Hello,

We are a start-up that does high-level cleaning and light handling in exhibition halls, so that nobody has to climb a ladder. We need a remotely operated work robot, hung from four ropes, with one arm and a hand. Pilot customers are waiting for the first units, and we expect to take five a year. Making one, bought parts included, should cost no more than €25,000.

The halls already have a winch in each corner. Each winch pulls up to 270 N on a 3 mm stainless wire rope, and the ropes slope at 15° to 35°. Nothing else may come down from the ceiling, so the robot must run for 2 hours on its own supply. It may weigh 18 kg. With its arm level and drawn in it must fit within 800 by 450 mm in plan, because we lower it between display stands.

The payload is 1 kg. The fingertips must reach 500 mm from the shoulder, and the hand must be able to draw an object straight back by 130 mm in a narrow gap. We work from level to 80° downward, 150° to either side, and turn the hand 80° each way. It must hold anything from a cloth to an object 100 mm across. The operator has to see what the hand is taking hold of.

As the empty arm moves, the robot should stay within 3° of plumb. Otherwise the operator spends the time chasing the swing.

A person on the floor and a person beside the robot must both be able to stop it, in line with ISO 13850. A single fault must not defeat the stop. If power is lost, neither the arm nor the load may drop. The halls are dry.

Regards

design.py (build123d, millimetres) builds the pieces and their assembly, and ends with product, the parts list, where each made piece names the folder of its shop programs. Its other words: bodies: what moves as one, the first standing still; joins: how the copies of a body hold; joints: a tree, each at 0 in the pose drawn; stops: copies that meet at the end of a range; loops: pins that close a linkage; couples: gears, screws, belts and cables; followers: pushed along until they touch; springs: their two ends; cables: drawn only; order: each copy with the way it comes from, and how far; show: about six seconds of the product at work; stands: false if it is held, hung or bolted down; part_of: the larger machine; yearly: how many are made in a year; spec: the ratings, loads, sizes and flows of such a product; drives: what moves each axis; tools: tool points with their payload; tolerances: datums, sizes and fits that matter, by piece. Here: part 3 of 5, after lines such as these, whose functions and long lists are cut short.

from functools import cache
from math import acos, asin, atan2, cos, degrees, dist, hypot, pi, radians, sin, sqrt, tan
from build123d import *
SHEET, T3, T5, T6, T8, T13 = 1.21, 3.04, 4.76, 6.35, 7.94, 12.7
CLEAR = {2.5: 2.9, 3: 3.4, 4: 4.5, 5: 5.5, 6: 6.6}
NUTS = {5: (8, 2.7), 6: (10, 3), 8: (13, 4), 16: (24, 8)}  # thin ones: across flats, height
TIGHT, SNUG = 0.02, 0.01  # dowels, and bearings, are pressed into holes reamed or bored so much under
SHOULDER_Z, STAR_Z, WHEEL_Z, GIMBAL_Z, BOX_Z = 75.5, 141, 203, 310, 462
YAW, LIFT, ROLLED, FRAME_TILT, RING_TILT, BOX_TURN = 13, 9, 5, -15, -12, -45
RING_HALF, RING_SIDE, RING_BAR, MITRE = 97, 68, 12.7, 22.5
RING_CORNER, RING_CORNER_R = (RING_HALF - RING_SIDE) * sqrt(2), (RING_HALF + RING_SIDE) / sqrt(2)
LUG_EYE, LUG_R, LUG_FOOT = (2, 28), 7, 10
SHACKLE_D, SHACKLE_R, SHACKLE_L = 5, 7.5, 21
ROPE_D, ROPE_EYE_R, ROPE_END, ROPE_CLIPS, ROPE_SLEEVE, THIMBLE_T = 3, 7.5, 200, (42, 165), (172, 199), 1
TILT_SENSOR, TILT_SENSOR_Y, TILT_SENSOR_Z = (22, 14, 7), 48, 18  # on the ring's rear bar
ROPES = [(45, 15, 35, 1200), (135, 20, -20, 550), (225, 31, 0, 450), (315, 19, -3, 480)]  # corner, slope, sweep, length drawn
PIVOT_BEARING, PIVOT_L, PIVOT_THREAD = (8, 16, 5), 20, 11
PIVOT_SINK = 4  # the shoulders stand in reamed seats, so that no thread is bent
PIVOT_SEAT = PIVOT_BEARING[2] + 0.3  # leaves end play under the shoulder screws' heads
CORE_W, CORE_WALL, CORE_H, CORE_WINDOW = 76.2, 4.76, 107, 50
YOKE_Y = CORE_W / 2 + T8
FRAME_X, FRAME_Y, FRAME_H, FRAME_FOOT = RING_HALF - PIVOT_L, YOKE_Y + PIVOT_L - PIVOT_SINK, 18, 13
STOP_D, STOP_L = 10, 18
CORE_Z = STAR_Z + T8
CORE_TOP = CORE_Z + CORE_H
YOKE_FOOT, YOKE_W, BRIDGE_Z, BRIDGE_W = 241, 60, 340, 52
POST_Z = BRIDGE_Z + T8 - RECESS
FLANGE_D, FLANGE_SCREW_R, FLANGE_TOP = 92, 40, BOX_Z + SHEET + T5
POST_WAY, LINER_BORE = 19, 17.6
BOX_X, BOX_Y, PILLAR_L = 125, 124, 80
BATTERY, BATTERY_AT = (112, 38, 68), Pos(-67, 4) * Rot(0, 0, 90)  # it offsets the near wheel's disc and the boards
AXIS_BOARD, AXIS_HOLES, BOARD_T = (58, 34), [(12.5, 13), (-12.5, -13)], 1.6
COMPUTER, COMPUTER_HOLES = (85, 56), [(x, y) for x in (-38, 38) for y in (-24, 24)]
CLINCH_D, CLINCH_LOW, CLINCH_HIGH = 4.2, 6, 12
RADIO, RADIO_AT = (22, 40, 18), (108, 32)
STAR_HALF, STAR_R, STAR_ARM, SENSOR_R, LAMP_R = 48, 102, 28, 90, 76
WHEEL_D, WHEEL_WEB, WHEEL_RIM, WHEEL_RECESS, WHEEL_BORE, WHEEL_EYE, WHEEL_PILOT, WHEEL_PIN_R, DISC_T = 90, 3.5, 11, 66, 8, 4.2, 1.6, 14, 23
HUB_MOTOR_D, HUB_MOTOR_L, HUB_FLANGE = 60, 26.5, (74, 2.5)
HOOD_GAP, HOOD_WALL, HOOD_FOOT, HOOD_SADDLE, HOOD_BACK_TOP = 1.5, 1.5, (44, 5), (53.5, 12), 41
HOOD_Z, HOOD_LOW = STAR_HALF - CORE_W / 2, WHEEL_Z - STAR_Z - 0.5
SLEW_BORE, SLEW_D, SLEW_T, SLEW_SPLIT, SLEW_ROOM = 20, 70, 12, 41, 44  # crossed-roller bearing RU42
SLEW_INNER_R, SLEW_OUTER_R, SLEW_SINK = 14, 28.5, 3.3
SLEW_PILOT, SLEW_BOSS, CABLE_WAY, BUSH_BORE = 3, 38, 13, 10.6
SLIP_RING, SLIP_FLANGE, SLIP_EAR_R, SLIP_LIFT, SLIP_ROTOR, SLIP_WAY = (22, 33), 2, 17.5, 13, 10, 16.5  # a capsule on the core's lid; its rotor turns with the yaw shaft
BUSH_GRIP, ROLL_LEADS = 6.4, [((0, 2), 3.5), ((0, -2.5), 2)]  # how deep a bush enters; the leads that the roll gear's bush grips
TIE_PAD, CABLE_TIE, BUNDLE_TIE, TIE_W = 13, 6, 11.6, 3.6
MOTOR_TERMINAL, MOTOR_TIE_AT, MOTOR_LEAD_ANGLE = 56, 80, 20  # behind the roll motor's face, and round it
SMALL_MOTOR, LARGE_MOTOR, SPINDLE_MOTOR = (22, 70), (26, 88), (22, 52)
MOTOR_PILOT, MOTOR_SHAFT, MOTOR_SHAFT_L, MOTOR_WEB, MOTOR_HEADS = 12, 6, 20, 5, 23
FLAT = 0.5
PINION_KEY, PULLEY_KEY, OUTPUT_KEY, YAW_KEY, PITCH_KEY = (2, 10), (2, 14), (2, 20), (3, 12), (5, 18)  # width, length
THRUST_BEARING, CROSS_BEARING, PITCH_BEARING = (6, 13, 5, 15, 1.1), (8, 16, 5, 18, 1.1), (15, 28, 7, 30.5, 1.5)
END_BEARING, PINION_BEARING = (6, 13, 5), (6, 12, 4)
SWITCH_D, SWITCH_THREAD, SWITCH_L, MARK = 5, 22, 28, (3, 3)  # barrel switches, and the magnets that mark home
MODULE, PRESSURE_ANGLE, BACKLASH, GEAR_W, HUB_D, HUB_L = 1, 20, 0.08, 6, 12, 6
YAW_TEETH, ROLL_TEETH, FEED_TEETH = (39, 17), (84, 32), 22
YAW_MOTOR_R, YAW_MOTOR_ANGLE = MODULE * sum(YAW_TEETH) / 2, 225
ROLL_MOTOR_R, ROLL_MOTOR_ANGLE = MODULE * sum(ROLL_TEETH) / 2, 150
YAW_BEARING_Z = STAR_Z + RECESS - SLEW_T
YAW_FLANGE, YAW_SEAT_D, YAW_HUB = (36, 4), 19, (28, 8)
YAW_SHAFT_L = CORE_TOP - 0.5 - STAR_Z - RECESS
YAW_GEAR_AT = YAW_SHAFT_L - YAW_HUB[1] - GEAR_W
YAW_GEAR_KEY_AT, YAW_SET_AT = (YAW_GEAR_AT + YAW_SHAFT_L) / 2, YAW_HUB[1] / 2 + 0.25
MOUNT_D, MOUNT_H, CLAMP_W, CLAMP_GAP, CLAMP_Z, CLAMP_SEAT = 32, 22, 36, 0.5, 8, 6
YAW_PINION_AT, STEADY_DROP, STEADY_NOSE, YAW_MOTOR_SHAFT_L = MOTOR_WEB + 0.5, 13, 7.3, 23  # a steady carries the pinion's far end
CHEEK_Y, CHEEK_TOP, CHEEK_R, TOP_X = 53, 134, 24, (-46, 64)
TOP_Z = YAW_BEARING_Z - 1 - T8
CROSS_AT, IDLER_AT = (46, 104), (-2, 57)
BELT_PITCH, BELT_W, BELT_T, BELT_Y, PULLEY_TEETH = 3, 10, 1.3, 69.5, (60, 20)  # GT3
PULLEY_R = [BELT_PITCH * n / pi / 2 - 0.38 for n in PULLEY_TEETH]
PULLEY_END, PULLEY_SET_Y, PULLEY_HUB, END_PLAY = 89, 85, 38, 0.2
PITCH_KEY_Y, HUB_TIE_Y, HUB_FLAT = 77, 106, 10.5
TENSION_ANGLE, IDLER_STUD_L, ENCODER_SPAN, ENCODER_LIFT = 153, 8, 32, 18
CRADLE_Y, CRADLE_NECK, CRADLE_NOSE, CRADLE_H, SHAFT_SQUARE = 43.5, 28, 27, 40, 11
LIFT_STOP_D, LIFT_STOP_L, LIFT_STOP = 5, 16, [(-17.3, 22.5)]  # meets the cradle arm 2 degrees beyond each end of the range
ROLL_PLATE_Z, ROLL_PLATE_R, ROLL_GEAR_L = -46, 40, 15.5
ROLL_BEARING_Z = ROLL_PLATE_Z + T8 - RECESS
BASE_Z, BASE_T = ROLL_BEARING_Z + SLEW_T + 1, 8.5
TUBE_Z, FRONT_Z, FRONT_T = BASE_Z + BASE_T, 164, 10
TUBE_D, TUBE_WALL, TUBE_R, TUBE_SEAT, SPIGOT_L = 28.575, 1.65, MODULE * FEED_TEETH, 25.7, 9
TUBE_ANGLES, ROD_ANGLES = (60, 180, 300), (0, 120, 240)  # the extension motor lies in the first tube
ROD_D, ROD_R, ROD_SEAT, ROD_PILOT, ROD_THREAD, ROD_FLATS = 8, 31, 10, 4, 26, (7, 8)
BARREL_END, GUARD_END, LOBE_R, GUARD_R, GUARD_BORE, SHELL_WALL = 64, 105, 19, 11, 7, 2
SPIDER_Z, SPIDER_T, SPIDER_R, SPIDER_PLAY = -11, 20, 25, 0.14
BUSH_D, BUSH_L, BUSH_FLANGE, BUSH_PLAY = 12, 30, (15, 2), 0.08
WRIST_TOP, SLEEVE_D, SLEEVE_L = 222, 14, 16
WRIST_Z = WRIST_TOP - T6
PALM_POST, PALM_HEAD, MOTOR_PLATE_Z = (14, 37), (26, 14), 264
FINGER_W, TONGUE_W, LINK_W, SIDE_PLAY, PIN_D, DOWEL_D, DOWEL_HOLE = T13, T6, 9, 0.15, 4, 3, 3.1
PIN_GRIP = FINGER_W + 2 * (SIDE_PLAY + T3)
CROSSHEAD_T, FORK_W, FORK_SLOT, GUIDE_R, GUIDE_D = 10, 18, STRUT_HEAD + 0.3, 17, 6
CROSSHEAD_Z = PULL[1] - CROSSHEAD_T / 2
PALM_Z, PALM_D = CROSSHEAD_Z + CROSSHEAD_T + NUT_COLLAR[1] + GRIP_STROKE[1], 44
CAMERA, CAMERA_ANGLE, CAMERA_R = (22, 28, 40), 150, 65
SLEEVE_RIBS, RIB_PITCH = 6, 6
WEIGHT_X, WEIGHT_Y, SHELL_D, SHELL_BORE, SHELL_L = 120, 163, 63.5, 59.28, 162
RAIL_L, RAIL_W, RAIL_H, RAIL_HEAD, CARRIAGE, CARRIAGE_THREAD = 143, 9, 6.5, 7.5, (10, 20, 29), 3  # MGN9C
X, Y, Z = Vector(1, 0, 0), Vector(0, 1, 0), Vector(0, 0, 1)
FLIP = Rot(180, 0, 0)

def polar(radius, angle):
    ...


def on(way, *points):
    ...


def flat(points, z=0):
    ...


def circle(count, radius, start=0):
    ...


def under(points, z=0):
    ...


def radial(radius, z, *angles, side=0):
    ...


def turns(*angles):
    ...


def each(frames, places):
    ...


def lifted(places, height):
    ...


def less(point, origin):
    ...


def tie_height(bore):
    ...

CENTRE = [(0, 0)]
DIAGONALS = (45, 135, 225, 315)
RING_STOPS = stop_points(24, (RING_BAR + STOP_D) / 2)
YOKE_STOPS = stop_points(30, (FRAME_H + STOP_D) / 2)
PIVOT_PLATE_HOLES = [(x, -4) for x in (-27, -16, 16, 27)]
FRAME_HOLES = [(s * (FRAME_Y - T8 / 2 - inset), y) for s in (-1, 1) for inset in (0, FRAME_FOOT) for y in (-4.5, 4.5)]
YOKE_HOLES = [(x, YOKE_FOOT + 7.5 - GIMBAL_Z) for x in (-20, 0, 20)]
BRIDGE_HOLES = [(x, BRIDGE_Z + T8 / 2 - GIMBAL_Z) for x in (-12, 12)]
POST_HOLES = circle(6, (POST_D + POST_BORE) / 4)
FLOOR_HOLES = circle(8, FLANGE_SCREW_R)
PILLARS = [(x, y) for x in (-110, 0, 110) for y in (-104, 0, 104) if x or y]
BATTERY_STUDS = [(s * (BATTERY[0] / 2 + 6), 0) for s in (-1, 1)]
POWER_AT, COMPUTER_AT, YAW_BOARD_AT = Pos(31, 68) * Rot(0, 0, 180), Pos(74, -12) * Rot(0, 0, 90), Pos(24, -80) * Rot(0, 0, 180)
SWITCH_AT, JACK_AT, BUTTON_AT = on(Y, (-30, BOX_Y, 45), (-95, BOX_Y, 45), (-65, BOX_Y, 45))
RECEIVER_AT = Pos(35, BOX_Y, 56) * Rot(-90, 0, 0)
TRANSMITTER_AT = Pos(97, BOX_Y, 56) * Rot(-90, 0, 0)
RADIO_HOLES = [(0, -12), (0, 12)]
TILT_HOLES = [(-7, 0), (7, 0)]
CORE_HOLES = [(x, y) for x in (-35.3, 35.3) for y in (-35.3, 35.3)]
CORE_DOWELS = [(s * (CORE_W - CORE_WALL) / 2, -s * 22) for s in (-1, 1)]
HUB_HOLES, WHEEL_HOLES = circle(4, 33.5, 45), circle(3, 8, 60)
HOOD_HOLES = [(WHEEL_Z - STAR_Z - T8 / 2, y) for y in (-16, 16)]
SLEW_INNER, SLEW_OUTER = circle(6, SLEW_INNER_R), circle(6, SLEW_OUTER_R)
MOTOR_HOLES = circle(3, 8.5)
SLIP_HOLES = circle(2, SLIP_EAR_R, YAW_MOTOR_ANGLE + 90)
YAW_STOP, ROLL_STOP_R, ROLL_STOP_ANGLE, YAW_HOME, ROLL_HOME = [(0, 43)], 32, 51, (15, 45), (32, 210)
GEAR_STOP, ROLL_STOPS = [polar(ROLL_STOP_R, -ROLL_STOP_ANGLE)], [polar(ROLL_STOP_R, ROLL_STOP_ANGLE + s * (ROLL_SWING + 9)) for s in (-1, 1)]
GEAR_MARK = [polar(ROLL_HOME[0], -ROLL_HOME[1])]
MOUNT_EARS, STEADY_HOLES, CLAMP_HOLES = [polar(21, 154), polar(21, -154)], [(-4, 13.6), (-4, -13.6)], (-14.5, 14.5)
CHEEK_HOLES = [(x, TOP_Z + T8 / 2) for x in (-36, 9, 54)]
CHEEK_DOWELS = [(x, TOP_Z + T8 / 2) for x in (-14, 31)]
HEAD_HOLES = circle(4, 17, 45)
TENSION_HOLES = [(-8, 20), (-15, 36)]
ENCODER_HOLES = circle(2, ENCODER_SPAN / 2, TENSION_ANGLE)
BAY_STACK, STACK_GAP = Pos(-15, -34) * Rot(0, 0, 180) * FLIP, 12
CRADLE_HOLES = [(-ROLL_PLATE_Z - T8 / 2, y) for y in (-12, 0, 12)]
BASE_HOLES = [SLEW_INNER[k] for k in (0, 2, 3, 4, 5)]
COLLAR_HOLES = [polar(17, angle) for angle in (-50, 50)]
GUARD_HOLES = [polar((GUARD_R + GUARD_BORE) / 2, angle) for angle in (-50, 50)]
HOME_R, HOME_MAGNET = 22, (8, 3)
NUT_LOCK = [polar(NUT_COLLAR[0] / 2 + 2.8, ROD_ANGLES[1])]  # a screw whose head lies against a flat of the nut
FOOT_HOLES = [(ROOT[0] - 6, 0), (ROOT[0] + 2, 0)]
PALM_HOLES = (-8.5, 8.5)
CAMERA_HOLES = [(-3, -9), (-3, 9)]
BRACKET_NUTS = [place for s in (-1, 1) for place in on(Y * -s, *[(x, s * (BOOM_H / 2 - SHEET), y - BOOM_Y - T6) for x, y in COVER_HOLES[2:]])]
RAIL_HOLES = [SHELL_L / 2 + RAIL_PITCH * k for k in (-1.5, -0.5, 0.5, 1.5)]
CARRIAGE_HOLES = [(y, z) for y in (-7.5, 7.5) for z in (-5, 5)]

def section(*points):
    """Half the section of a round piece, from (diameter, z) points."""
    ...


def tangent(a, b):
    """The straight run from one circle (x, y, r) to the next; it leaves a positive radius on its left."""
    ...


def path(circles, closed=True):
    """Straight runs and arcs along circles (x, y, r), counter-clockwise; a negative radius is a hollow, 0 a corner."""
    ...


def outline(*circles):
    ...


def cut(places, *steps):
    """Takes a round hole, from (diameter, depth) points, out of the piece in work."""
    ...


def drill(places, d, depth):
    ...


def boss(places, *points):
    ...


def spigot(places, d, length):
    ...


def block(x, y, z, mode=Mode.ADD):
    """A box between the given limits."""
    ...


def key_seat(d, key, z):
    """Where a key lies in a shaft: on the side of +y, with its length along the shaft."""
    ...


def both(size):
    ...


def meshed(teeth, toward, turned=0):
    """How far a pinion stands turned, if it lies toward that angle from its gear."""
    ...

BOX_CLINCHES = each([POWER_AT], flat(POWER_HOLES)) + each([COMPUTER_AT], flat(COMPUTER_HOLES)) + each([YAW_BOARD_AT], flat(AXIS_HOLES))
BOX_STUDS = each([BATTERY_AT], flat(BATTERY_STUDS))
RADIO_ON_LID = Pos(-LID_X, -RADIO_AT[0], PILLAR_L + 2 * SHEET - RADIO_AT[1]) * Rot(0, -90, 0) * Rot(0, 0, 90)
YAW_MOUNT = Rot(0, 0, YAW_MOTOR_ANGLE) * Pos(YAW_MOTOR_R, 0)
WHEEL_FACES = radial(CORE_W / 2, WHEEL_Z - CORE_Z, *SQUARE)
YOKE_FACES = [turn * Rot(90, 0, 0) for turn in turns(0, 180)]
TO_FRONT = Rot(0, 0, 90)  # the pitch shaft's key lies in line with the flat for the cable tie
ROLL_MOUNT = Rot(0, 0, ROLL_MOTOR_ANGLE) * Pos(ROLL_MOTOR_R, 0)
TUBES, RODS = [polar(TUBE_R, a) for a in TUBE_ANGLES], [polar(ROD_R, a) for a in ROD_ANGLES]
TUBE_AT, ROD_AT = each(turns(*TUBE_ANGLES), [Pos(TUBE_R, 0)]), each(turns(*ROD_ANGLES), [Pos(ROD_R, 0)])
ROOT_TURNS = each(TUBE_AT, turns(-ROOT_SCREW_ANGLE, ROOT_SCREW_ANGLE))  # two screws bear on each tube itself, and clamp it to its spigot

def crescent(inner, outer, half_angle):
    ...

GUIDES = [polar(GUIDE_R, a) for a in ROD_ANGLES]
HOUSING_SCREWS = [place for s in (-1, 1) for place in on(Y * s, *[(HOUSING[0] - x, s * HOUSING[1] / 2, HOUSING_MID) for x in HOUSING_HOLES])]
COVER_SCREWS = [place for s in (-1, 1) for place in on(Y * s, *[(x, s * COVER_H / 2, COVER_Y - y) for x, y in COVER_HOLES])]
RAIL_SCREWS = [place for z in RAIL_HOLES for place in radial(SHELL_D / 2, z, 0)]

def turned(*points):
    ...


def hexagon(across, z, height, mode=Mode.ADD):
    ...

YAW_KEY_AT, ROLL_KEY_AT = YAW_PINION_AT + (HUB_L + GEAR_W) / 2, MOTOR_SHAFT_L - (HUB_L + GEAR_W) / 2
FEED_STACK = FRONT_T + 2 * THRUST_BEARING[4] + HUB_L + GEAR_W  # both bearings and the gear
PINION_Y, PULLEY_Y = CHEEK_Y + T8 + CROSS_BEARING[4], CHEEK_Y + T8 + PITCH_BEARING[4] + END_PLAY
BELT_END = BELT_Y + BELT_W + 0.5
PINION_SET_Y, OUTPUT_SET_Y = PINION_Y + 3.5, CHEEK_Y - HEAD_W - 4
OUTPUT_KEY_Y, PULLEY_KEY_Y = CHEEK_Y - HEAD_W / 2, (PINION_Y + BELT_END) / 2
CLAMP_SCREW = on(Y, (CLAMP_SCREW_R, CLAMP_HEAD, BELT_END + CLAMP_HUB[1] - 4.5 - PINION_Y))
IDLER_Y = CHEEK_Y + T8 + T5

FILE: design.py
def make_belt():
    """Its teeth are drawn on the free runs only"""
    wheels = [(0, 0, PULLEY_R[0]), (*CROSS_AT, PULLEY_R[1]), (*IDLER_AT, PULLEY_R[1])]
    teeth = []
    for a, b in zip(wheels, wheels[1:] + wheels[:1]):
        start, end = tangent(a, b)
        way = (end - start).normalized()
        teeth += [start + way * along for along in range(round(2 * sqrt(a[2])), round((end - start).length - 2 * sqrt(b[2])), BELT_PITCH)]
    with BuildPart() as piece:
        with BuildSketch():
            add(outline(*[(x, y, r + BELT_T) for x, y, r in wheels]))
            add(outline(*wheels), mode=Mode.SUBTRACT)
            with Locations(*teeth):
                Circle(0.95)
        extrude(amount=BELT_W)
    return piece.part


def make_shoulder_encoder():
    with BuildPart() as piece:
        block(both(25), both(28), (0, 11))
        fillet(piece.edges().filter_by(Axis.Z), 5)
        extrude(outline((-ENCODER_SPAN / 2, 0, 4), (ENCODER_SPAN / 2, 0, 4)), 2)
        drill(flat(circle(2, ENCODER_SPAN / 2), 2), CLEAR[3], 2)
    return piece.part


def make_standoff(length, stud=5):
    """Hexagonal, M3, standing on z = 0: a stud below, or a thread in both ends."""
    with BuildPart() as piece:
        hexagon(5.5, 0, length)
        drill(flat(CENTRE, length), 3, min(length - 1, 8))
        spigot([FLIP], 3, stud) if stud else drill([FLIP], 3, 8)
    return piece.part


def make_lock_nut(d):
    across, steel, height = {3: (5.5, 2.4, 4), 5: (8, 4.7, 6.2)}[d]
    with BuildPart() as piece:
        hexagon(across, 0, steel)
        boss([Pos()], (0, steel), (0.94 * across, steel), (0.8 * across, height), (0, height))
        drill(flat(CENTRE, height), d, height)
    return piece.part


def make_plain_nut(d, size=None):
    with BuildPart() as piece:
        across, height = size or NUTS[d]
        hexagon(across, 0, height)
        drill([FLIP], d, height)
    return piece.part


def make_pivot_screw():
    with BuildPart() as piece:
        revolve(section((0, -PIVOT_THREAD), (5, -PIVOT_THREAD), (6, 0.5 - PIVOT_THREAD), (6, 0), (7.98, 0), (7.98, PIVOT_L), (10.4, PIVOT_L), (13, PIVOT_L + 0.4),
                        (13, PIVOT_L + 5), (12, PIVOT_L + 5.5), (0, PIVOT_L + 5.5)), Axis.Z)
        hexagon(4, PIVOT_L + 5.5, -3, Mode.SUBTRACT)
    return piece.part


def make_stop_pin():
    with BuildPart() as piece:
        revolve(section((0, -6), (6, -6), (6, 0), (STOP_D, 0), (STOP_D, STOP_L - 1), (STOP_D - 2, STOP_L), (0, STOP_L)), Axis.Z)
        hexagon(4, STOP_L, -3, Mode.SUBTRACT)
    return piece.part


def make_shackle_bow():
    with BuildPart() as piece:
        bow = path([(3, -SHACKLE_R, 0), (SHACKLE_L, 0, SHACKLE_R), (3, SHACKLE_R, 0)], closed=False)
        sweep(Plane((3, -SHACKLE_R), z_dir=X) * Face(Wire.make_circle(SHACKLE_D / 2 - 0.1)), bow)
        for s in (-1, 1):
            boss(on(Y * s, (0, s * (SHACKLE_R - SHACKLE_D / 2), 0)), (0, 0), (9, 0), (11, 1), (11, 4), (9, SHACKLE_D), (0, SHACKLE_D))
        drill(on(Y, (0, 10, 0)), SHACKLE_D + 0.2, 10)
        drill(on(-Y, (0, -10, 0)), SHACKLE_D, 10)
    return piece.part


def make_shackle_pin():
    with BuildPart() as piece:
        revolve(section((0, -10.5), (SHACKLE_D, -10.5), (SHACKLE_D, 10), (8, 10), (8, 12), (0, 12)), Axis.Z)
        with BuildSketch(Plane.XZ):
            with Locations((0, 15)):
                RectangleRounded(7, 9, 3)
        extrude(amount=1.25, both=True)
    return piece.part


ROPE_GAP = ROPE_D / 2 + 0.05


def make_rope_end():
    """The eye round its thimble, and the doubled length behind it; the rope runs on as a cable."""
    eye, throat, r = SHACKLE_R - SHACKLE_D / 2 + 0.1 - THIMBLE_T - ROPE_D / 2 + ROPE_EYE_R, ROPE_CLIPS[0] - 5, 25
    circles = [(ROPE_END - 8, ROPE_GAP, 0), (throat, ROPE_GAP + r, -r), (eye, 0, ROPE_EYE_R), (throat, -ROPE_GAP - r, -r), (ROPE_END, -ROPE_GAP, 0)]
    far, near = tangent(*circles[1:3])
    leg = near + (far - near).normalized() * 10
    thimble = path([(leg.X, leg.Y, 0), circles[2], (leg.X, -leg.Y, 0)], closed=False)
    with BuildPart() as piece:
        sweep(Plane((ROPE_END - 8, 0, ROPE_GAP), z_dir=X) * Face(Wire.make_circle(ROPE_D / 2)), Rot(90, 0, 0) * path(circles, closed=False))
        groove = Plane(leg, x_dir=Z.cross(near - far), z_dir=near - far) * crescent(ROPE_D / 2 - 0.3, ROPE_D / 2 + THIMBLE_T, 75)
        sweep(Rot(90, 0, 0) * groove, Rot(90, 0, 0) * thimble)
    return piece.part


def make_rope_sleeve():
    start, end = ROPE_SLEEVE
    with BuildPart() as piece:
        with BuildSketch(Plane.YZ.offset(start)):
            SlotCenterToCenter(2 * ROPE_GAP, ROPE_D + 1, rotation=90)
            SlotCenterToCenter(2 * ROPE_GAP, ROPE_D, rotation=90, mode=Mode.SUBTRACT)
        extrude(amount=end - start)
    return piece.part


def make_rope_clip():
    leg, top = 3.5, ROPE_GAP + ROPE_D / 2
    with BuildPart() as piece:
        bolt = path([(-leg, 13, 0), (0, leg - 1.5 - top, leg), (leg, 13, 0)], closed=False)
        sweep(Plane((0, -leg, 13)) * Face(Wire.make_circle(1.5)), Plane.YZ * bolt)
        extrude(Pos(0, 0, top) * outline((0, -leg, 4), (0, leg, 4)), 3.5, Z)
        for y in (-leg, leg):
            with BuildSketch(Plane((0, y, top + 3.5))):
                RegularPolygon(2.75, 6, major_radius=False)
            extrude(amount=2.4)
    return piece.part


ROD_L = WRIST_Z + ROD_PILOT - (SPIDER_Z + SPIDER_T - ROD_SEAT)


def make_guide_rod():
    with BuildPart() as piece:
        spigot([FLIP], ROD_D - 0.01, ROD_L)
        spigot([Pos()], 5, ROD_THREAD)
        drill(under(CENTRE, -ROD_L), 4, 10)
        for s in (-1, 1):
            block(both(ROD_D), sorted((s * ROD_FLATS[0] / 2, s * ROD_D)), (-ROD_PILOT - 1 - ROD_FLATS[1], -ROD_PILOT - 1), Mode.SUBTRACT)
    return piece.part


def make_rod_bush():
    return turned((ROD_D + BUSH_PLAY, -BUSH_FLANGE[1]), (BUSH_FLANGE[0], -BUSH_FLANGE[1]), (BUSH_FLANGE[0], 0), (BUSH_D + TIGHT, 0), (BUSH_D + TIGHT, BUSH_L - 3), (BUSH_D - 1, BUSH_L - 2), (ROD_D + BUSH_PLAY, BUSH_L - 2))


def pin_head():
    boss([Pos()], (0, 0), (6.5, 0), (6.5, 0.4), (5.4, 1.2), (3.5, 1.7), (0, 1.7))
    hexagon(2, 1.7, -1, Mode.SUBTRACT)


def make_finger_pin():
    with BuildPart() as piece:
        pin_head()
        spigot([FLIP], PIN_D - 0.04, PIN_GRIP)
        drill(under(CENTRE, -PIN_GRIP), 3, 7)
    return piece.part


def make_finger_pin_screw():
    with BuildPart() as piece:
        pin_head()
        spigot([FLIP], 3, 5)
    return piece.part


def make_rail():
    with BuildPart() as piece:
        block((-RAIL_H, 0), both(RAIL_W), both(RAIL_L))
        drill(on(X, *[(0, 0, z - SHELL_L / 2) for z in RAIL_HOLES]), 4, RAIL_H)
    return piece.part


def make_carriage():
    height, width, length = CARRIAGE
    with BuildPart() as piece:
        block((-height, -2.2), both(width), both(length))
        block((-RAIL_H - 0.03, 0), both(RAIL_W + 0.06), both(length), Mode.SUBTRACT)
        drill(on(-X, *[(-height, y, z) for y, z in CARRIAGE_HOLES]), 3, CARRIAGE_THREAD)
    return piece.part


def case(size, radius):
    """A box with rounded upright edges, standing on z = 0."""
    x, y = size[0] / 2 - radius, size[1] / 2 - radius
    extrude(outline((-x, -y, radius), (x, -y, radius), (x, y, radius), (-x, y, radius)), size[2], Z)


def make_battery():
    with BuildPart() as piece:
        case(BATTERY, 5)
        extrude(outline(*[(x, y, 6) for x, y in BATTERY_STUDS]), 3)
        drill(flat(BATTERY_STUDS, 3), CLEAR[3], 3)
    return piece.part


def make_computer():
    with BuildPart() as piece:
        case((*COMPUTER, BOARD_T), 3)
        block(both(60), both(38), (BOARD_T, 16))
        drill(flat(COMPUTER_HOLES, BOARD_T), 3.2, BOARD_T)
    return piece.part


def make_radio():
    with BuildPart() as piece:
        case(RADIO, 4)
        boss(on(-Y, (0, -RADIO[1] / 2, RADIO[2] / 2)), (0, -1), (13, -1), (13, 5), (7, 9), (6, 22), (3, 24), (0, 24))
        drill(under(RADIO_HOLES), 3, 8)
    return piece.part


def make_main_switch():
    with BuildPart() as piece:
        block(both(19), both(12.7), (-11, 0))
        block(both(21), both(15), (0, 2))
        with BuildSketch(Plane.XZ):
            Polygon((-8.3, 2), (8.3, 2), (8.3, 3.1), (-8.3, 5.1), align=None)
        extrude(amount=5, both=True)
        for x in (-3.9, 3.1):
            block((x, x + 0.8), both(4.8), (-17.1, -11))
    return piece.part


def make_charge_socket():
    return turned((0, -13), (6.5, -13), (6.5, -8), (8, -8), (8, 0), (10, 0), (10, 2), (5.6, 2), (5.6, -6), (0, -6))


def make_stop_button():
    return turned((0, -28), (15, -28), (15, -10), (16, -10), (16, 0), (20, 0), (20, 9), (29, 11), (29, 17), (22, 20), (0, 21))


def make_range_sensor():
    with BuildPart() as piece:
        case((20, 26, 7), 1)
        drill([FLIP], 4, 5.5)
        drill(on(X, (10, -5, 3.5), (10, 5, 3.5)), 3, 0.6)
    return piece.part


def make_tilt_sensor():
    with BuildPart() as piece:
        case(TILT_SENSOR, 2)
        spigot(on(Y, (0, TILT_SENSOR[1] / 2, TILT_SENSOR[2] / 2)), 5, 5)  # the lead's moulded strain relief
        drill(flat(TILT_HOLES, TILT_SENSOR[2]), CLEAR[3], TILT_SENSOR[2])
    return piece.part


def make_slip_stator():
    d, length = SLIP_RING
    with BuildPart() as piece:
        revolve(section((0, 0), (d, 0), (d, length - 1), (d - 2, length), (0, length)), Axis.Z)
        extrude(outline(*[(x, y, 3.5) for x, y in SLIP_HOLES]), SLIP_FLANGE, Z)
        drill(flat(SLIP_HOLES, SLIP_FLANGE), CLEAR[3], SLIP_FLANGE)
        drill([FLIP], SLIP_ROTOR + 0.1, 10)
    return piece.part


SLIP_ROTOR_L = SLIP_LIFT + T6 + 0.5 + BUSH_GRIP


def make_slip_rotor():
    with BuildPart() as piece:
        spigot(under(CENTRE, 10), SLIP_ROTOR, 10 + SLIP_ROTOR_L)
    return piece.part


def make_signal_lamp():
    return turned((0, -7), (5, -7), (5, 0), (7, 0), (7, 32), (9, 33), (9, 39), (6, 39), (6, 44), (3, 46), (0, 46))


def make_camera():
    w, _, length = CAMERA
    with BuildPart() as piece:
        case(CAMERA, 3)
        block((w / 2, w / 2 + 9), both(16), (6, 22))
        boss(flat(CENTRE, length), (0, 0), (14, 0), (14, 5), (10, 5), (10, 4), (0, 4))
        boss(on(-Y, (w / 4, -CAMERA[1] / 2, length / 2)), (0, 0), (6, 0), (6, 13), (4, 15), (0, 15))  # its antenna
        drill(under(CAMERA_HOLES), 3, 10)
    return piece.part


def make_post_liner():
    d, end = POST_WAY - 0.1, BRIDGE_Z - FLANGE_TOP - 1
    return turned((LINER_BORE, end), (d, end), (d, 0), (d + 0.9, 0), (d + 0.9, 1), (LINER_BORE + 1, 1), (LINER_BORE, 0.5))

def make_cable_bush(*bores):
    """Ribbed, with a flange on z = 0; each bore is a point and a diameter."""
    ribs = [(d, z - 2 * k) for k in (2, 1, 0) for d, z in ((CABLE_WAY - 0.4, -2.4), (CABLE_WAY + 0.08, -1.4), (CABLE_WAY + 0.08, -0.9), (CABLE_WAY - 0.4, -0.9))]
    with BuildPart() as piece:
        revolve(section((0, -BUSH_GRIP), *ribs, (CABLE_WAY - 0.4, 0), (CABLE_WAY + 2.5, 0), (CABLE_WAY + 2.5, 1.5), (0, 1.5)), Axis.Z)
        for at, d in bores:
            cut(flat([at], 1.5), (d + 1.5, 0), (d, 1), (d, BUSH_GRIP + 1.5), (0, BUSH_GRIP + 1.5))
    return piece.part


def make_tie_mount(bore):
    """A pad on z = 0, and its tie drawn round the cables that run along x."""
    with BuildPart() as piece:
        case((TIE_PAD, TIE_PAD, 1.5), 2)
        block(both(5), both(4), (1.5, 2))
        boss(on(X, (-TIE_W / 2, 0, tie_height(bore))), (bore, 0), (bore + 2, 0), (bore + 2, TIE_W), (bore, TIE_W))
    return piece.part


MOTOR_LEADS = [(polar((LARGE_MOTOR[0] + d) / 2, angle), d) for angle, d in ((0, 3.5), (-15, 2))]  # the motor's own, and that of the home switch


def make_motor_tie():
    """Drawn round the roll motor and the two leads that lie along it."""
    turns_round = [(0, 0, LARGE_MOTOR[0] / 2), *[(*at, d / 2) for at, d in MOTOR_LEADS[::-1]]]
    with BuildPart() as piece:
        with BuildSketch():
            add(outline(*[(x, y, r + 1) for x, y, r in turns_round]))
            add(outline(*turns_round), mode=Mode.SUBTRACT)
        extrude(amount=TIE_W / 2, both=True)
        block(both(5), (LARGE_MOTOR[0] / 2 + 0.5, LARGE_MOTOR[0] / 2 + 4), both(TIE_W + 1))
    return piece.part


def make_cable_guard():
    ribs = [(d, RIB_PITCH * k + z) for k in range(SLEEVE_RIBS) for d, z in ((6.5, 0), (6.5, 0.7), (10, 1.2), (10, RIB_PITCH - 1.2), (6.5, RIB_PITCH - 0.7))]
    return turned((3.1, 0), *ribs, (6.5, SLEEVE_RIBS * RIB_PITCH), (3.1, SLEEVE_RIBS * RIB_PITCH))


def make_hall_switch(height=3):
    with BuildPart() as piece:
        case((8, 6, height), 0.5)
    return piece.part


def make_barrel_switch():
    return turned((0, -SWITCH_L), (SWITCH_D - 1, -SWITCH_L), (SWITCH_D - 1, -SWITCH_THREAD), (SWITCH_D, -SWITCH_THREAD), (SWITCH_D, 0), (0, 0))


# ---- Where every copy stands, and the body that it moves with

AT, BODIES, FASTENERS = {}, {}, {}


def place(name, body, frame, places=(Pos(),)):
    """Stands copies of a piece at the places of a frame, and gives their names."""
    known = AT.setdefault(name, [])
    copies = [f"{name}-{len(known) + k + 1}" for k in range(len(places))]
    known += [frame * spot for spot in places]
    BODIES.setdefault(body, []).extend(copies)
    return copies


def fasten(name, standard, body, frame, places):
    FASTENERS[name] = standard
    return place(name, body, frame, places)


def bearing(name, outer_body, inner_body, frame, places=(Pos(),)):
    place(name + " outer ring", outer_body, frame, places)
    place(name + " inner ring", inner_body, frame, places)


def gearmotor(name, body, rotor, frame, turned_by, web=MOTOR_WEB):
    place(name + " motor", body, frame)
    place(name + " motor shaft", rotor, frame, turns(turned_by))
    fasten("Motor screw", "ISO4762 M2.5x10", body, frame, flat(MOTOR_HOLES, web))


def pinion(name, body, frame, flat_depth=0):
    place(name, body, frame)
    fasten("Pinion set screw", "ISO4026 M3x3", body, frame, radial(MOTOR_SHAFT / 2 - flat_depth + 3, HUB_L / 2 + 0.25, 0))


def axis_board(body, frame):
    place("Axis board", body, frame)
    fasten("Board screw", "ISO7380 M3x5", body, frame, flat(AXIS_HOLES, BOARD_T))


SHOULDER = Pos(0, 0, SHOULDER_Z)
COLUMN = SHOULDER * Rot(0, 0, YAW)
GIMBAL = COLUMN * Pos(0, 0, GIMBAL_Z)
FRAME = GIMBAL * Rot(0, FRAME_TILT, 0)
RING = FRAME * Rot(RING_TILT, 0, 0)
BOX = COLUMN * Pos(0, 0, BOX_Z) * Rot(0, 0, BOX_TURN)
ARM = SHOULDER * Rot(0, LIFT, 0)  # x points back
CRADLE = ARM * Rot(0, -90, 0)  # z points forward, x up
BARREL = CRADLE * Rot(0, 0, -ROLLED)

# Ring and ropes. Shackles and ropes swing freely on their lugs; they are listed with the ring
place("Ring side bar", "ring", RING, each(turns(0, 180), [Pos(0, -RING_HALF)]))
place("Ring corner bar", "ring", RING, each(turns(135, 225, 315, 45), [Pos(0, -RING_CORNER_R)]))
place("Ring half bar", "ring", RING, each(turns(90, 270), [Pos(0, -RING_HALF), Pos(0, -RING_HALF) * Rot(0, 180, 0)]))
place("Pivot block", "ring", RING, radial(RING_HALF, 0, 0, 180))
place("Rope lug", "ring", RING, each(turns(*DIAGONALS), [Pos(RING_CORNER_R, T6 / 2) * Rot(90, 0, 0)]))
SENSOR_LUG = RING * Pos(RING_HALF, TILT_SENSOR_Y) * Rot(90, 0, 0)
TILT = SENSOR_LUG * Pos(0, TILT_SENSOR_Z, T6)
place("Sensor lug", "ring", SENSOR_LUG)
place("Ring tilt sensor", "ring", TILT)
fasten("Tilt sensor screw", "ISO4762 M3x12", "ring", TILT, flat(TILT_HOLES, TILT_SENSOR[2]))
bearing("Gimbal bearing", "ring", "frame", RING, radial(RING_HALF - PIVOT_SEAT, 0, 0, 180))
for corner, slope, swept, _ in ROPES:
    shackle = RING * Rot(0, 0, corner) * Pos(RING_CORNER_R + LUG_EYE[0], 0, LUG_EYE[1]) * Rot(0, -slope, 0)
    rope = shackle * Pos(SHACKLE_L, 0) * Rot(0, 0, swept)
    place("Shackle bow", "ring", shackle, [FLIP])
    place("Shackle pin", "ring", shackle, [Rot(90, 0, 0)])
    place("Rope", "ring", rope)
    place("Rope clip", "ring", rope, [Pos(x, 0) for x in ROPE_CLIPS])
    place("Rope sleeve", "ring", rope)

# Gimbal frame
for face in each([FRAME], each(turns(90, 270), [Rot(90, 0, 0)])):
    place("Frame end bar", "frame", face, lifted([Pos()], FRAME_X - T8))
    place("Pivot plate", "frame", face, flat(CENTRE, FRAME_X))
    fasten("Frame screw", "ISO4762 M4x16", "frame", face, flat(FRAME_HOLES, FRAME_X))
    fasten("Pivot plate screw", "ISO4762 M4x14", "frame", face, flat(PIVOT_PLATE_HOLES, FRAME_X + T6))
    place("Pivot screw", "frame", face, flat(CENTRE, FRAME_X))
    place("Pivot nut", "frame", face, under(CENTRE, FRAME_X - T8))
    place("Stop pin", "frame", face, flat(RING_STOPS, FRAME_X + T6))
for face in YOKE_FACES:
    place("Frame side bar", "frame", FRAME * face, flat(CENTRE, FRAME_Y - T8))
    bearing("Gimbal bearing", "frame", "column", FRAME * face, flat(CENTRE, FRAME_Y - PIVOT_SEAT))
    place("Yoke plate", "column", GIMBAL * face, flat(CENTRE, CORE_W / 2))
    fasten("Yoke screw", "ISO4762 M4x14", "column", GIMBAL * face, flat(YOKE_HOLES, YOKE_Y))
    fasten("Bridge screw", "ISO4762 M4x16", "column", GIMBAL * face, flat(BRIDGE_HOLES, YOKE_Y))
    place("Pivot screw", "column", GIMBAL * face, flat(CENTRE, YOKE_Y - PIVOT_SINK))
    place("Pivot nut", "column", GIMBAL * face, under(CENTRE, CORE_W / 2))
    place("Stop pin", "column", GIMBAL * face, flat(YOKE_STOPS, YOKE_Y))

# Post and box
place("Yoke bridge", "column", COLUMN, flat(CENTRE, BRIDGE_Z))
place("Post", "column", COLUMN, flat(CENTRE, POST_Z))
place("Post flange", "column", COLUMN, under(CENTRE, FLANGE_TOP))
place("Post liner", "column", COLUMN, flat(CENTRE, FLANGE_TOP))
fasten("Post screw", "ISO4762 M3x12", "column", COLUMN, under(POST_HOLES, BRIDGE_Z) + flat(POST_HOLES, FLANGE_TOP))
place("Box tray", "column", BOX)
fasten("Floor screw", "ISO7380 M3x6", "column", BOX, under(FLOOR_HOLES))
place("Box pillar", "column", BOX, flat(PILLARS, SHEET))
LID = BOX * Pos(0, 0, PILLAR_L + 2 * SHEET) * FLIP
place("Box lid", "column", LID)
fasten("Box screw", "ISO7380 M3x6", "column", BOX, under(PILLARS) + flat(PILLARS, PILLAR_L + 2 * SHEET))
place("Radio", "column", LID * RADIO_ON_LID)
fasten("Radio screw", "ISO7380 M3x8", "column", LID * RADIO_ON_LID, under(RADIO_HOLES, -SHEET))
place("Stop receiver", "column", BOX * RECEIVER_AT)
fasten("Radio screw", "ISO7380 M3x8", "column", BOX * RECEIVER_AT, under(RADIO_HOLES, -SHEET))
place("Stop transmitter", "column", BOX * TRANSMITTER_AT)
fasten("Radio screw", "ISO7380 M3x8", "column", BOX * TRANSMITTER_AT, under(RADIO_HOLES, -SHEET))
place("Tall clinch standoff", "column", BOX, BOX_CLINCHES)
place("Battery stud", "column", BOX, BOX_STUDS)
place("Battery", "column", BOX, lifted([BATTERY_AT], SHEET))
place("Battery nut", "column", BOX, lifted(BOX_STUDS, SHEET + 3))
DECK = BOX * Pos(0, 0, CLINCH_HIGH)
place("Power board", "column", DECK * POWER_AT)
place("Controller", "column", DECK * COMPUTER_AT)
fasten("Deck screw", "ISO7380 M3x5", "column", DECK, lifted(BOX_CLINCHES[:-2], BOARD_T))
axis_board("column", DECK * YAW_BOARD_AT)
place("Main switch", "column", BOX * SWITCH_AT)
place("Charge socket", "column", BOX * JACK_AT)
place("Socket nut", "column", BOX * JACK_AT, under(CENTRE, -SHEET))
place("Stop button", "column", BOX * BUTTON_AT)
place("Button nut", "column", BOX * BUTTON_AT, under(CENTRE, -SHEET))

# Core, star and wheels
CORE = COLUMN * Pos(0, 0, CORE_Z)
place("Core", "column", CORE)
place("Core lid", "column", CORE, flat(CENTRE, CORE_H))
fasten("Core dowel", "ISO2338 2x12", "column", CORE, under(CORE_DOWELS, 7) + flat(CORE_DOWELS, CORE_H - 7))
SLIP = CORE * Pos(0, 0, CORE_H + T6 + SLIP_LIFT)
place("Slip ring stator", "column", SLIP)
place("Slip ring rotor", "shoulder", SLIP)
place("Slip ring spacer", "column", SLIP, flat(SLIP_HOLES, -SLIP_LIFT))
fasten("Slip ring screw", "ISO4762 M3x20", "column", SLIP, flat(SLIP_HOLES, SLIP_FLANGE))
place("Yaw home switch", "column", CORE, under([polar(*YAW_HOME)], CORE_H))
place("Switch nut", "column", CORE, flat([polar(*YAW_HOME)], CORE_H + T6))
place("Star plate", "column", CORE * FLIP)
fasten("Yaw stop", "ISO2338 4x16", "column", CORE * FLIP, flat(YAW_STOP))
fasten("Core screw", "ISO4762 M3x14", "column", CORE, under(CORE_HOLES, -T8) + flat(CORE_HOLES, CORE_H + T6))
place("Range sensor", "column", CORE, each(turns(*DIAGONALS), [Pos(SENSOR_R, 0)]))
fasten("Sensor screw", "ISO10642 M4x12", "column", CORE, under(circle(4, SENSOR_R, 45), -T8))
place("Signal lamp", "column", CORE, flat([polar(LAMP_R, 315)]))
WHEELS = ["rear wheel", "far wheel", "front wheel", "near wheel"]
for wheel, face in zip(WHEELS, each([CORE], WHEEL_FACES)):
    hub = face * Pos(0, 0, HUB_MOTOR_L)
    place("Wheel motor stator", "column", face)
    fasten("Wheel motor screw", "ISO4762 M3x8", "column", face, flat(HUB_HOLES, HUB_FLANGE[1]))
    place("Wheel motor rotor", wheel, hub)
    place("Pinned flywheel" if wheel == WHEELS[3] else "Flywheel", wheel, hub)
    fasten("Flywheel screw", "ISO10642 M3x10", wheel, hub, flat(WHEEL_HOLES, WHEEL_WEB))
    place("Hood back plate", "column", face, flat(CENTRE, HOOD_Z))
    place("Deep wheel hood" if wheel == WHEELS[3] else "Wheel hood", "column", face, flat(CENTRE, HOOD_Z + T3))
    fasten("Hood screw", "ISO7380 M3x14", "column", face, flat(HOOD_HOLES, HOOD_Z + T3 + HOOD_FOOT[1]))
fasten("Flywheel dowel", "ISO2338 3x8", WHEELS[3], hub, flat([(WHEEL_PIN_R, 0)]))
place("Inertia disc", WHEELS[3], hub, flat(CENTRE, WHEEL_WEB))
fasten("Disc screw", "ISO10642 M4x35", WHEELS[3], hub, flat(CENTRE, WHEEL_WEB + DISC_T))

# Yaw
SLEW = SHOULDER * Pos(0, 0, YAW_BEARING_Z + SLEW_T)
place("Slew bearing outer ring", "column", SLEW * Rot(0, 0, YAW) * FLIP)
place("Slew bearing inner ring", "shoulder", SLEW * FLIP)
fasten("Slew screw", "ISO4762 M3x14", "column", SLEW * Rot(0, 0, YAW), under(SLEW_OUTER, SLEW_SINK - SLEW_T))
place("Yaw shaft", "shoulder", SLEW)
fasten("Yaw shaft screw", "ISO4762 M3x8", "shoulder", SLEW, flat(SLEW_INNER, YAW_FLANGE[1]))
place("Yaw key", "shoulder", SLEW * key_seat(YAW_SEAT_D, YAW_KEY, YAW_GEAR_KEY_AT))
place("Rotor grommet", "shoulder", SLEW, flat(CENTRE, YAW_SHAFT_L))
YAW_GEAR = SLEW * Pos(0, 0, YAW_GEAR_AT)
place("Yaw gear", "shoulder", YAW_GEAR)
fasten("Yaw set screw", "ISO4026 M4x5", "shoulder", YAW_GEAR, radial(YAW_SEAT_D / 2 - FLAT + 5, YAW_SET_AT, 0))
place("Mark magnet", "shoulder", YAW_GEAR, under([polar(*YAW_HOME)], YAW_HUB[1] + GEAR_W))
MOUNT = COLUMN * Pos(0, 0, CORE_TOP + T6) * YAW_MOUNT
place("Yaw motor mount", "column", MOUNT)
fasten("Mount screw", "ISO4762 M3x10", "column", MOUNT, flat(MOUNT_EARS, MOTOR_WEB))
YAW_MOTOR = MOUNT * Pos(0, 0, MOTOR_WEB) * FLIP
YAW_PHASE = YAW + YAW_MOTOR_ANGLE - meshed(YAW_TEETH, YAW + YAW_MOTOR_ANGLE)
gearmotor("Yaw", "column", "yaw pinion", YAW_MOTOR, YAW_PHASE)
YAW_OUTPUT = YAW_MOTOR * Rot(0, 0, YAW_PHASE)
place("Pinion key", "yaw pinion", YAW_OUTPUT * key_seat(MOTOR_SHAFT, PINION_KEY, YAW_KEY_AT))
pinion("Yaw pinion", "yaw pinion", YAW_OUTPUT * Pos(0, 0, YAW_PINION_AT))
place("Motor clamp", "column", MOUNT, flat(CENTRE, CLAMP_Z))
fasten("Clamp screw", "ISO4762 M3x12", "column", MOUNT, on(X, *[(CLAMP_SEAT, y, CLAMP_Z + T13 / 2) for y in CLAMP_HOLES]))
place("Steady spacer", "column", MOUNT, under(STEADY_HOLES))
place("Pinion steady", "column", MOUNT, flat(CENTRE, -STEADY_DROP - T6))
bearing("Pinion bearing", "column", "yaw pinion", MOUNT, flat(CENTRE, -STEADY_DROP - 0.5 - PINION_BEARING[2]))
fasten("Steady screw", "ISO4762 M3x25", "column", MOUNT, under(STEADY_HOLES, -STEADY_DROP - T6))

# Shoulder; side 1 is the near one. Plates that are alike on both sides lie in the frame SIDE, whose z points to the near side
TOP = SHOULDER * Pos(0, 0, TOP_Z)
SIDE = SHOULDER * Rot(90, 0, 0)
place("Top plate", "shoulder", TOP)
fasten("Top plate screw", "ISO4762 M3x14", "shoulder", TOP, under(SLEW_INNER))
place("Yaw stop", "shoulder", TOP, flat(YAW_STOP))
place("Cable bush", "shoulder", TOP, [FLIP])
place("Short standoff", "shoulder", TOP * BAY_STACK, flat(AXIS_HOLES))
BAY_LEVELS = [TOP * BAY_STACK * Pos(0, 0, CLINCH_LOW + k * (BOARD_T + STACK_GAP)) for k in range(3)]  # extension, roll, shoulder
for level in BAY_LEVELS[:2]:
    place("Axis board", "shoulder", level)
    place("Long standoff", "shoulder", level, flat(AXIS_HOLES, BOARD_T))
axis_board("shoulder", BAY_LEVELS[2] * Rot(0, 0, 180))


def outward(side, points, y):
    return flat(points, y) if side > 0 else under(points, -y)


def plate_at(side, point, y, thickness):
    return flat([point], y if side > 0 else -y - thickness)


CROSS = SIDE * Pos(*CROSS_AT) * FLIP
for side, idler in ((1, "near idler"), (-1, "far idler")):
    outer = CHEEK_Y + T8
    place("Cheek", "shoulder", SIDE, plate_at(side, (0, 0), CHEEK_Y, T8))
    fasten("Cheek screw", "ISO7380 M4x16", "shoulder", SIDE, outward(side, CHEEK_HOLES, outer))
    fasten("Cheek dowel", "ISO2338 4x12", "shoulder", SIDE, outward(side, CHEEK_DOWELS, CHEEK_Y - 6))
    fasten("Shoulder stop", f"ISO2338 {LIFT_STOP_D}x{LIFT_STOP_L}", "shoulder", SIDE, outward(side, LIFT_STOP, outer - LIFT_STOP_L))
    bearing("Pitch bearing", "shoulder", "cradle", SIDE, outward(side, CENTRE, outer + PITCH_BEARING[4] - PITCH_BEARING[2]))
    place("Tensioner plate", "shoulder", SIDE, plate_at(side, IDLER_AT, outer, T5))
    fasten("Tensioner screw", "ISO7380 M3x12", "shoulder", SIDE * Pos(*IDLER_AT), outward(side, TENSION_HOLES, IDLER_Y))
    place("Idler stud", "shoulder", SIDE, outward(side, [IDLER_AT], IDLER_Y))
    place("Idler nut", "shoulder", SIDE, outward(side, [IDLER_AT], outer - NUTS[5][1]))
    place("Idler wheel", idler, SIDE, outward(side, [IDLER_AT], IDLER_Y))
    place("Belt", "shoulder", SIDE, plate_at(side, (0, 0), BELT_Y, BELT_W))
NEAR_END = CROSS * Rot(0, 180, 0)
place("Pulley key", "cross shaft", NEAR_END * key_seat(CROSS_BEARING[0], PULLEY_KEY, PULLEY_KEY_Y))
place("Small pulley", "cross shaft", NEAR_END, flat(CENTRE, PINION_Y))
fasten("Pulley set screw", "ISO4026 M3x4", "cross shaft", NEAR_END, radial(CROSS_BEARING[0] / 2 + 4, PINION_SET_Y, 0))
place("Clamp pulley", "cross shaft", CROSS, flat(CENTRE, PINION_Y))
fasten("Pulley clamp screw", "ISO4762 M4x14", "cross shaft", CROSS * Pos(0, 0, PINION_Y), CLAMP_SCREW)
bearing("Cross bearing", "shoulder", "cross shaft", SIDE, flat([CROSS_AT], PINION_Y - CROSS_BEARING[2]))
HEAD = SIDE * Pos(*CROSS_AT, -CHEEK_Y) * FLIP
place("Shoulder motor", "shoulder", HEAD)
place("Shoulder motor output", "cross shaft", HEAD)
fasten("Head screw", "ISO7380 M3x14", "shoulder", HEAD, flat(HEAD_HOLES, T8))
fasten("Output set screw", "ISO4026 M4x5", "cross shaft", HEAD, radial(CROSS_BEARING[0] / 2 + 5, OUTPUT_SET_Y - CHEEK_Y, 0))
place("Cross shaft", "cross shaft", CROSS)
place("Output key", "cross shaft", CROSS * key_seat(CROSS_BEARING[0], OUTPUT_KEY, OUTPUT_KEY_Y))
ENCODER = SIDE * Pos(*IDLER_AT, IDLER_Y)
place("Encoder magnet", "near idler", ENCODER, flat(CENTRE, BELT_END + 1 - IDLER_Y))
place("Encoder standoff", "shoulder", ENCODER, flat(ENCODER_HOLES))
place("Shoulder encoder", "shoulder", ENCODER, [Pos(0, 0, ENCODER_LIFT) * Rot(0, 0, TENSION_ANGLE)])
fasten("Encoder screw", "ISO7380 M3x6", "shoulder", ENCODER, flat(ENCODER_HOLES, ENCODER_LIFT + 2))

# Cradle and roll
FLANKS = [ARM * Rot(90, 0, 0), ARM * Rot(-90, 0, 0)]  # z points outward, near side first
for flank in FLANKS:
    place("Cradle arm", "cradle", flank, flat(CENTRE, CRADLE_Y))
    fasten("Cradle screw", "ISO10642 M4x14", "cradle", flank, flat(CRADLE_HOLES, CRADLE_Y + T8))
    place("Pitch shaft", "cradle", flank, flat(CENTRE, CRADLE_Y))
    place("Pitch key", "cradle", flank * TO_FRONT * key_seat(PITCH_BEARING[0], PITCH_KEY, PITCH_KEY_Y))
    place("Large pulley", "cradle", flank * TO_FRONT, flat(CENTRE, PULLEY_Y))
    fasten("Hub set screw", "ISO4026 M4x10", "cradle", flank * TO_FRONT, radial(PITCH_BEARING[0] / 2 + 10, PULLEY_SET_Y, 0))
fasten("Shaft screw", "ISO4762 M4x16", "cradle", ARM, under([(0, y) for y in both(2 * CRADLE_Y + T8)], -CRADLE_NECK / 2))
place("Roll plate", "cradle", CRADLE, flat(CENTRE, ROLL_PLATE_Z))
fasten("Roll stop", "ISO4762 M2.5x5", "cradle", CRADLE, under(ROLL_STOPS, ROLL_PLATE_Z))
place("Roll home switch", "cradle", CRADLE * Rot(0, 0, ROLL_HOME[1]), under([(ROLL_HOME[0], 0)], ROLL_PLATE_Z))
place("Motor collar", "cradle", CRADLE * ROLL_MOUNT, flat(CENTRE, ROLL_PLATE_Z + T8))
place("Slew bearing outer ring", "cradle", CRADLE, flat(CENTRE, ROLL_BEARING_Z))
place("Slew bearing inner ring", "barrel", BARREL, flat(CENTRE, ROLL_BEARING_Z))
fasten("Slew screw", "ISO4762 M3x14", "cradle", CRADLE, flat(SLEW_OUTER, ROLL_BEARING_Z + SLEW_T - SLEW_SINK))
ROLL_GEAR = BARREL * Pos(0, 0, ROLL_BEARING_Z) * FLIP
place("Roll gear", "barrel", ROLL_GEAR)
place("Roll stop", "barrel", ROLL_GEAR, under(GEAR_STOP, ROLL_GEAR_L - GEAR_W))
place("Mark magnet", "barrel", ROLL_GEAR, flat(GEAR_MARK, ROLL_GEAR_L - GEAR_W))
place("Strain relief bush", "barrel", ROLL_GEAR, flat(CENTRE, ROLL_GEAR_L))
fasten("Roll gear screw", "ISO4762 M3x20", "barrel", ROLL_GEAR, flat(SLEW_INNER, ROLL_GEAR_L))
ROLL_MOTOR = CRADLE * Pos(0, 0, ROLL_PLATE_Z + MOTOR_WEB) * ROLL_MOUNT * FLIP
ROLL_PHASE = ROLL_MOTOR_ANGLE - meshed(ROLL_TEETH, ROLL_MOTOR_ANGLE, -ROLLED)
gearmotor("Roll", "cradle", "roll pinion", ROLL_MOTOR, ROLL_PHASE + 180)
place("Pinion key", "roll pinion", ROLL_MOTOR * Rot(0, 0, ROLL_PHASE + 180) * key_seat(MOTOR_SHAFT, PINION_KEY, ROLL_KEY_AT))
ROLL_MOTOR_SIDE = ROLL_MOTOR * Rot(0, 0, MOTOR_LEAD_ANGLE)
place("Motor tie", "cradle", ROLL_MOTOR_SIDE, flat(CENTRE, -MOTOR_TIE_AT))
pinion("Roll pinion", "roll pinion", ROLL_MOTOR * Rot(0, 0, ROLL_PHASE) * Pos(0, 0, MOTOR_SHAFT_L) * FLIP)

# Barrel and extension
place("Barrel base", "barrel", BARREL, flat(CENTRE, BASE_Z))
fasten("Base screw", "ISO4762 M3x10", "barrel", BARREL, flat(BASE_HOLES, BASE_Z + 5))
place("Home switch", "barrel", BARREL, flat([(HOME_R, 0)], TUBE_Z))
place("Arm tube", "barrel", BARREL, lifted(TUBE_AT, TUBE_Z))
place("Barrel shell", "barrel", BARREL, flat(CENTRE, TUBE_Z))
fasten("Barrel screw", "ISO7380 M3x12", "barrel", BARREL, radial(TUBE_R + LOBE_R, TUBE_Z + SPIGOT_L / 2, *TUBE_ANGLES))
fasten("Root screw", "ISO7380 M4x8", "barrel", BARREL, each(ROOT_TURNS, radial(TUBE_D / 2, TUBE_Z + SPIGOT_L / 2, 0)))
place("Barrel collar", "barrel", BARREL, lifted(TUBE_AT, BARREL_END))
place("Guard cap", "barrel", BARREL, lifted(ROD_AT, GUARD_END))
fasten("Collar screw", "TAPPING 2.2x9.5", "barrel", BARREL, each(TUBE_AT, flat(COLLAR_HOLES, BARREL_END + T5)) + each(ROD_AT, flat(GUARD_HOLES, GUARD_END + T5)))
FRONT = BARREL * Pos(0, 0, FRONT_Z)
place("Front plate", "barrel", FRONT)
fasten("Tube screw, thread lock", "ISO7380 M3x6", "barrel", FRONT, radial(TUBE_R + TUBE_D / 2, -SPIGOT_L / 2, *TUBE_ANGLES[1:]))
place("Rod bush", "barrel", FRONT, flat(RODS))
PROUD = THRUST_BEARING[4]
bearing("Thrust bearing", "barrel", "feed screw", FRONT, under(CENTRE, THRUST_BEARING[2] - PROUD) + flat(CENTRE, FRONT_T + PROUD - THRUST_BEARING[2]))
place("Feed screw", "feed screw", FRONT, flat(CENTRE, -PROUD))
pinion("Feed gear", "feed screw", FRONT * Pos(0, 0, FRONT_T + PROUD), FLAT)
place("Feed lock nut", "feed screw", FRONT, flat(CENTRE, FEED_STACK - PROUD))  # drawn up until the screw has no end float
FEED_MOTOR = FRONT * Pos(0, 0, FRONT_T - MOTOR_WEB) * TUBE_AT[0]
FEED_PHASE = (meshed((FEED_TEETH, FEED_TEETH), TUBE_ANGLES[0]) - TUBE_ANGLES[0]) % (360 / FEED_TEETH)
gearmotor("Extension", "barrel", "feed pinion", FEED_MOTOR, FEED_PHASE)
pinion("Feed gear", "feed pinion", FEED_MOTOR * Rot(0, 0, FEED_PHASE) * Pos(0, 0, MOTOR_WEB + PROUD), FLAT)
place("Spider", "wrist", BARREL, flat(CENTRE, SPIDER_Z))
place("Home magnet", "wrist", BARREL, flat([(HOME_R, 0)], SPIDER_Z))
fasten("Magnet screw", "ISO10642 M3x10", "wrist", BARREL, under([(HOME_R, 0)], SPIDER_Z))
place("Lead nut", "wrist", BARREL * Rot(0, 0, 30), under(CENTRE, SPIDER_Z))
fasten("Nut lock screw", "ISO4762 M3x6", "wrist", BARREL, under(NUT_LOCK, SPIDER_Z))
fasten("Rod screw", "ISO4762 M4x16", "wrist", BARREL, under(RODS, SPIDER_Z))
place("Guide rod", "wrist", BARREL, flat(RODS, WRIST_Z + ROD_PILOT))

# Hand
place("Wrist plate", "wrist", BARREL, flat(CENTRE, WRIST_Z))
place("Rod sleeve", "wrist", BARREL, flat(RODS, WRIST_TOP))
place("Palm post", "wrist", BARREL, each(turns(*ROD_ANGLES), [Location(Plane((ROD_R - PALM_POST[0] / 2, 0, WRIST_TOP + SLEEVE_L), x_dir=Y, z_dir=X))]))
place("Motor plate", "wrist", BARREL, flat(CENTRE, MOTOR_PLATE_Z))
for side in PALM_HOLES:
    fasten("Palm post screw", "ISO4762 M4x20", "wrist", BARREL, radial(ROD_R + PALM_POST[0] / 2, MOTOR_PLATE_Z + T8 / 2, *ROD_ANGLES, side=side))
GRIP = BARREL * Pos(0, 0, MOTOR_PLATE_Z) * Rot(0, 0, TUBE_ANGLES[0])
place("Grip motor", "wrist", GRIP)
place("Grip screw", "grip screw", GRIP)
fasten("Motor screw", "ISO4762 M2.5x10", "wrist", GRIP, flat(MOTOR_HOLES, MOTOR_WEB))
place("Palm pillar", "wrist", BARREL, flat(GUIDES, MOTOR_PLATE_Z + T8))
place("Palm", "wrist", BARREL, flat(CENTRE, PALM_Z))
fasten("Palm screw", "ISO4762 M3x40", "wrist", BARREL, flat(GUIDES, PALM_Z + T3))
place("Crosshead", "crosshead", BARREL, flat(CENTRE, CROSSHEAD_Z))
place("Lead nut", "crosshead", BARREL, flat(CENTRE, CROSSHEAD_Z + CROSSHEAD_T))

fasten("Finger post screw", "ISO4762 M3x12", "wrist", BARREL, each(turns(*TUBE_ANGLES), under(FOOT_HOLES, WRIST_Z)))
FINGERS = [BARREL * turn * Rot(90, 0, 0) for turn in turns(*TUBE_ANGLES)]  # x is the radius, y runs forward


def pair(point, gap):
    """Two plates, one on each side of a piece that is gap wide."""
    return flat([point], gap / 2 + SIDE_PLAY) + flat([point], -gap / 2 - SIDE_PLAY - T3)


def pad_at(a, b):
    """On the inner side of the line from a to b."""
    way = Vector(less(b, a)).normalized()
    return Location(Plane((Vector(a) + Vector(b)) / 2, x_dir=way, z_dir=Z.cross(way)))


def through(points, width):
    """Places on both faces of something that is so wide."""
    return flat(points, width / 2) + under(points, -width / 2)
